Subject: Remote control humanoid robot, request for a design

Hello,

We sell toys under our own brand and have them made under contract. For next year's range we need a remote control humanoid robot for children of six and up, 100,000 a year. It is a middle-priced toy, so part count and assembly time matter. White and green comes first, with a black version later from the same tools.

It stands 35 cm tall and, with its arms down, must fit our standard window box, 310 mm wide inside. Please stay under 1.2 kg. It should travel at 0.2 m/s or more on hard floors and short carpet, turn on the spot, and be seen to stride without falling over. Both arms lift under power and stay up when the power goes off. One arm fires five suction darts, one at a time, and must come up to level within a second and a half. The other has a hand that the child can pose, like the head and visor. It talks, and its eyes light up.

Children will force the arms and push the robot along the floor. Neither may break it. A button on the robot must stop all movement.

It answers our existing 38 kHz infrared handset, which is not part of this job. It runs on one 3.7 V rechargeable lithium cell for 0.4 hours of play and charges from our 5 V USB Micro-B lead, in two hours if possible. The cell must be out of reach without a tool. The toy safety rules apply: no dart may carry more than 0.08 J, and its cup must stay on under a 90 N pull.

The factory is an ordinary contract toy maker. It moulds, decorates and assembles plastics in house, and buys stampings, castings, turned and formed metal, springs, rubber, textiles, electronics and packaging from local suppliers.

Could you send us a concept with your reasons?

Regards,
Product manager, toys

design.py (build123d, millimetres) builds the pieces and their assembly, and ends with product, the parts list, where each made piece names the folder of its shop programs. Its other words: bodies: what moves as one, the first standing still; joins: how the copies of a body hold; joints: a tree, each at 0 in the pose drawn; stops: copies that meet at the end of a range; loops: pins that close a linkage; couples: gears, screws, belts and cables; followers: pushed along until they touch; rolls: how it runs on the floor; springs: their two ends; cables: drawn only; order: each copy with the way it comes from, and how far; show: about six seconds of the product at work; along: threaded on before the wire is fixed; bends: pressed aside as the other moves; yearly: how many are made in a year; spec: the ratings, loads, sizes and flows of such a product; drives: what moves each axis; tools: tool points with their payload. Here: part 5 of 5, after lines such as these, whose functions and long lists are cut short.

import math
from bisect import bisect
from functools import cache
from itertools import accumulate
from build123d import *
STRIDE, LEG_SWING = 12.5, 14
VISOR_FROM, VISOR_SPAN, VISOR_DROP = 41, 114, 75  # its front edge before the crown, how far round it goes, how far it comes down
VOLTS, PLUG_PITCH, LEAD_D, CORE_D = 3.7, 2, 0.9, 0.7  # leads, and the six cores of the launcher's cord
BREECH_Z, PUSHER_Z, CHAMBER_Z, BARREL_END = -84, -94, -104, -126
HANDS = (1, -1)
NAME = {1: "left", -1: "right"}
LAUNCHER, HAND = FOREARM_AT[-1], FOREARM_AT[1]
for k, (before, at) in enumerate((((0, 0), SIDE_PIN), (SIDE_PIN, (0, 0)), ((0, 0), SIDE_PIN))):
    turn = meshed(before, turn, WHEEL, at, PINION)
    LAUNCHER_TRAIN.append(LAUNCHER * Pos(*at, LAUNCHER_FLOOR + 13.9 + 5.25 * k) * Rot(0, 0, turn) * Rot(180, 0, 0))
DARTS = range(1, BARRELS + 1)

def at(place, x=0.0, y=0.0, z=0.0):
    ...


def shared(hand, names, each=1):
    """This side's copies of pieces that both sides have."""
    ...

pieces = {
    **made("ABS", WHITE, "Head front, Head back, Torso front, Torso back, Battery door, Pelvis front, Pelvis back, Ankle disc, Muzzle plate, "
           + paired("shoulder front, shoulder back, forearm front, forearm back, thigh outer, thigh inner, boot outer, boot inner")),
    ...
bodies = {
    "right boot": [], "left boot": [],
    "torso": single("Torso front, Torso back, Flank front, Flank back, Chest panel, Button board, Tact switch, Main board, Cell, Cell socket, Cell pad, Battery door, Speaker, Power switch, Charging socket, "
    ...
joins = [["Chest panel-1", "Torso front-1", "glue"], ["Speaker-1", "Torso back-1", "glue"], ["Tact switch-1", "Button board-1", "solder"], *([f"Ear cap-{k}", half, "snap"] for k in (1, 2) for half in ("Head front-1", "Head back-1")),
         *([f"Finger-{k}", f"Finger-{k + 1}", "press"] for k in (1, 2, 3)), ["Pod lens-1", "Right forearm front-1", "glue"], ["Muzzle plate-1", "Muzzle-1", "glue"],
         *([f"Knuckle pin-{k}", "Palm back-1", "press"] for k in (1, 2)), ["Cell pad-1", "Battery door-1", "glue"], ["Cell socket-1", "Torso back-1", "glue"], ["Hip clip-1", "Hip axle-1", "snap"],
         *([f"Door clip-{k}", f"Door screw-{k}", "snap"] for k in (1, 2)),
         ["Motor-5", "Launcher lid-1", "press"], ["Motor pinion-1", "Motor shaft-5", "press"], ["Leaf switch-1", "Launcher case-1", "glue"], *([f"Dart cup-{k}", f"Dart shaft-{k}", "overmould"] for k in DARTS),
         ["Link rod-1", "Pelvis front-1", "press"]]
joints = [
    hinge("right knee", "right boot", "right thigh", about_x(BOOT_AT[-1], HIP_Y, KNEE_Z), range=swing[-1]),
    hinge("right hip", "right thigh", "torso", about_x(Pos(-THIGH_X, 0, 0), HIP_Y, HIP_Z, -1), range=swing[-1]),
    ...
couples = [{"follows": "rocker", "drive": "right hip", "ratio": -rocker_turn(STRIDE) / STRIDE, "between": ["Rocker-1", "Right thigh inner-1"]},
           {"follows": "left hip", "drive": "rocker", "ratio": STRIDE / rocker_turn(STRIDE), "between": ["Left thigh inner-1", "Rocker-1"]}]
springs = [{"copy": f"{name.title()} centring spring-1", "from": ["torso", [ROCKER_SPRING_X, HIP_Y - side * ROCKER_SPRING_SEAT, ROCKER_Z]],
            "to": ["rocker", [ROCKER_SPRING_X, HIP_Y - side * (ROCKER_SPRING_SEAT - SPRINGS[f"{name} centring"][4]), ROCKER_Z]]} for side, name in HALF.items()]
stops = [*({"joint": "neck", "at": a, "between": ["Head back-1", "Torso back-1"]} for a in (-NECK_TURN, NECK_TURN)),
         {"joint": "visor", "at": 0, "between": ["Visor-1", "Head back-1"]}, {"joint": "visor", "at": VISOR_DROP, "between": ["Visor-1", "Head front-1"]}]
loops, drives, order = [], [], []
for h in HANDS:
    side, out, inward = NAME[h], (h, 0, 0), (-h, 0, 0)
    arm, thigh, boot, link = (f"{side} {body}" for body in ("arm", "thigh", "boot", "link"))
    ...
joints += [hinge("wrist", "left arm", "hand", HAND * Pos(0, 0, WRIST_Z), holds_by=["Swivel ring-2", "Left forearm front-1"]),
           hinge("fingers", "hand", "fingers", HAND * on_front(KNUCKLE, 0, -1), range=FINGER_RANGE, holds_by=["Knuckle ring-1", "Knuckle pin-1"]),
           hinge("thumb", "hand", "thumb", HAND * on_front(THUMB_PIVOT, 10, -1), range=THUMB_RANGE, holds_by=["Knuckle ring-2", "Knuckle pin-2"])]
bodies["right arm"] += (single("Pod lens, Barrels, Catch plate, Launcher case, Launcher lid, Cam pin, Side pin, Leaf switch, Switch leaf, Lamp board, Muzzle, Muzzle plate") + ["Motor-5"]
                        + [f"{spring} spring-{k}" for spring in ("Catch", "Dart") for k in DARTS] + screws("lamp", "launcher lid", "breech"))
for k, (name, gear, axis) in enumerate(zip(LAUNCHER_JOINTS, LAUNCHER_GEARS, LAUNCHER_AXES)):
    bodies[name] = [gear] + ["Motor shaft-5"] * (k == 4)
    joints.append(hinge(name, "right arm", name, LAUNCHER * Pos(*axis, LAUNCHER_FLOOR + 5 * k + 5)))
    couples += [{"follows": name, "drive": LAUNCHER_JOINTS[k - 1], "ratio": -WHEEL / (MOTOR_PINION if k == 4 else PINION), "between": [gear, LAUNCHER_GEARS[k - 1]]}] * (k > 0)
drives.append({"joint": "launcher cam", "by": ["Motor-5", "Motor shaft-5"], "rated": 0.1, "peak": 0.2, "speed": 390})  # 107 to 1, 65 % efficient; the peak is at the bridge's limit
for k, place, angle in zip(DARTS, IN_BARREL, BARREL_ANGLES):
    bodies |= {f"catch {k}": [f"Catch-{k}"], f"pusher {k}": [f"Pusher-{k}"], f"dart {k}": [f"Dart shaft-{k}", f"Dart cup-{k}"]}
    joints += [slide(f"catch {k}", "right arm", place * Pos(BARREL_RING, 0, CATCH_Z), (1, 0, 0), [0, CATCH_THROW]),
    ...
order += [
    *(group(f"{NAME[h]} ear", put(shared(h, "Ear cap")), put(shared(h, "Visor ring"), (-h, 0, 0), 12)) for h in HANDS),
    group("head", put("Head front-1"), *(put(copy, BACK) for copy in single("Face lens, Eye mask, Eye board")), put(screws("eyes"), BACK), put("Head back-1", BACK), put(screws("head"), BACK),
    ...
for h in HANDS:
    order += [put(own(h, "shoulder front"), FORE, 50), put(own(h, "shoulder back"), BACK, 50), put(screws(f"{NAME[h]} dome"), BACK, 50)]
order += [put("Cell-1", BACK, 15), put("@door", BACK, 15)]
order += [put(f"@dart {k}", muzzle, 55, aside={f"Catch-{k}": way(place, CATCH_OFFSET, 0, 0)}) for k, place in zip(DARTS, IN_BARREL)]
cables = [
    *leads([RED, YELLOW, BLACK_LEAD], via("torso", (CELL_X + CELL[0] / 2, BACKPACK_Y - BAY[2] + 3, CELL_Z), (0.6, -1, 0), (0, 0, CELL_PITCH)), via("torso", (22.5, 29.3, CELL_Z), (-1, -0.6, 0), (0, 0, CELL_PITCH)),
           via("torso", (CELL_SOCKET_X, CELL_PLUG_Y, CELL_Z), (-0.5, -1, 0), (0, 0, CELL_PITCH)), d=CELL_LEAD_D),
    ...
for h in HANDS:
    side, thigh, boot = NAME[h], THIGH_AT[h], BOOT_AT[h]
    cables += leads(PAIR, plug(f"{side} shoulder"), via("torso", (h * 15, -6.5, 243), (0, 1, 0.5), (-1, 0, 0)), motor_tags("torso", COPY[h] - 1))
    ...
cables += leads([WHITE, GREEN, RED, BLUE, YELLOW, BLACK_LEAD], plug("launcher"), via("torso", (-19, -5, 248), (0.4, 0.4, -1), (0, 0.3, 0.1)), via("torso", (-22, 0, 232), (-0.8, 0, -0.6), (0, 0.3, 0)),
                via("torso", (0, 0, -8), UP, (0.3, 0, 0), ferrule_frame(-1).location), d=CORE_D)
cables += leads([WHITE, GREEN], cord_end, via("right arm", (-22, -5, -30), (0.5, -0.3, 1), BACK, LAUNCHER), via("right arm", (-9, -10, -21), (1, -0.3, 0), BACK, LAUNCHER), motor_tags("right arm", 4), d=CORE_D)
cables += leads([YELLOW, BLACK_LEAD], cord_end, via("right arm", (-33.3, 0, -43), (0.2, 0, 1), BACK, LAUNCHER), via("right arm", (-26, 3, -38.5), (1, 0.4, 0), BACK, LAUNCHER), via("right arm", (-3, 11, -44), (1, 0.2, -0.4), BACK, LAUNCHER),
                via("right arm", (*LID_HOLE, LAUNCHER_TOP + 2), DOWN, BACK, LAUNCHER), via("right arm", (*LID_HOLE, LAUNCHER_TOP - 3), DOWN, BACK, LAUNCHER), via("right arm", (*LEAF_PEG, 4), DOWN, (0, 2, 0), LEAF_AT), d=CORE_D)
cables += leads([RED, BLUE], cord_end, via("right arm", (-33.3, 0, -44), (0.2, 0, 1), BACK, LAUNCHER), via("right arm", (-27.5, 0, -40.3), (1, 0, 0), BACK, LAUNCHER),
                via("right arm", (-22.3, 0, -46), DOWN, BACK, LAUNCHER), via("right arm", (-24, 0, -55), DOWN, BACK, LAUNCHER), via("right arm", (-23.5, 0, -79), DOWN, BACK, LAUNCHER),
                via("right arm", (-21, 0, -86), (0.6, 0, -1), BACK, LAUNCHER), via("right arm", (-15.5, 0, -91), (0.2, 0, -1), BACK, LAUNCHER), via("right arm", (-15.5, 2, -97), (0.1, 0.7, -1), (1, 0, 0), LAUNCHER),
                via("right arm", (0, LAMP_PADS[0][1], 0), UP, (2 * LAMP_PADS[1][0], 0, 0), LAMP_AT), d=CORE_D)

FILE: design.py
product = {
    "name": "President infrared humanoid toy robot", "yearly": 100000,
    "pieces": pieces, "bodies": bodies, "joins": joins, "joints": joints, "stops": stops, "loops": loops, "couples": couples, "springs": springs, "cables": cables, "drives": drives, "order": order,
    "followers": [{"joint": f"catch {k}", "between": [f"Catch-{k}", "Cam gear-1"], "toward": -1} for k in DARTS]
    + [{"joint": f"pusher {k}", "between": [f"Pusher-{k}", f"Dart shaft-{k}"], "toward": 1} for k in DARTS]
    + [{"joint": "plunger", "between": ["Tact plunger-1", "Chest button-1"], "toward": -1}],
    "bends": [["Switch leaf-1", "Cam gear-1"]],
    "rolls": {"along": [0, -1, 0], "wheels": [[f"{NAME[h]} wheels", tyre] for h in HANDS for tyre in shared(h, "Tyre", 2)[:1]]
              + [[f"{NAME[h]} roller {k + 1}", roller] for h in HANDS for k, roller in enumerate(shared(h, "Roller", 2))]},
    "tools": [{"on": "Muzzle plate-1", "at": at(LAUNCHER, z=BARREL_END), "payload_kg": 0.005}],  # five darts
    "show": [{"move": {"right hip": 2 * STRIDE, "roll": 50, "left shoulder": 45, "right shoulder": -20}, "seconds": 1}, {"move": {"right hip": 0, "roll": 100, "left shoulder": -10, "right shoulder": 30}, "seconds": 1},
             {"light": True, "seconds": 0.3}, {"move": {"right shoulder": 92, "left shoulder": 70, "neck": -25, "visor": VISOR_DROP, "wrist": 90}, "seconds": 1.3},
             {"move": {"launcher cam": 36}, "seconds": 0.4}, {"move": {"dart 5": 49}, "seconds": 0.3}, {"move": {"launcher cam": 108}, "seconds": 0.4}, {"move": {"dart 1": 49}, "seconds": 0.3},
             {"move": {"right shoulder": 0, "left shoulder": 0, "neck": 0, "visor": 0, "wrist": 0}, "seconds": 1.2}],
    "spec": {"grams": 1000, "size": [None, None, 350], "volts": VOLTS, "run_hours": 0.4}}
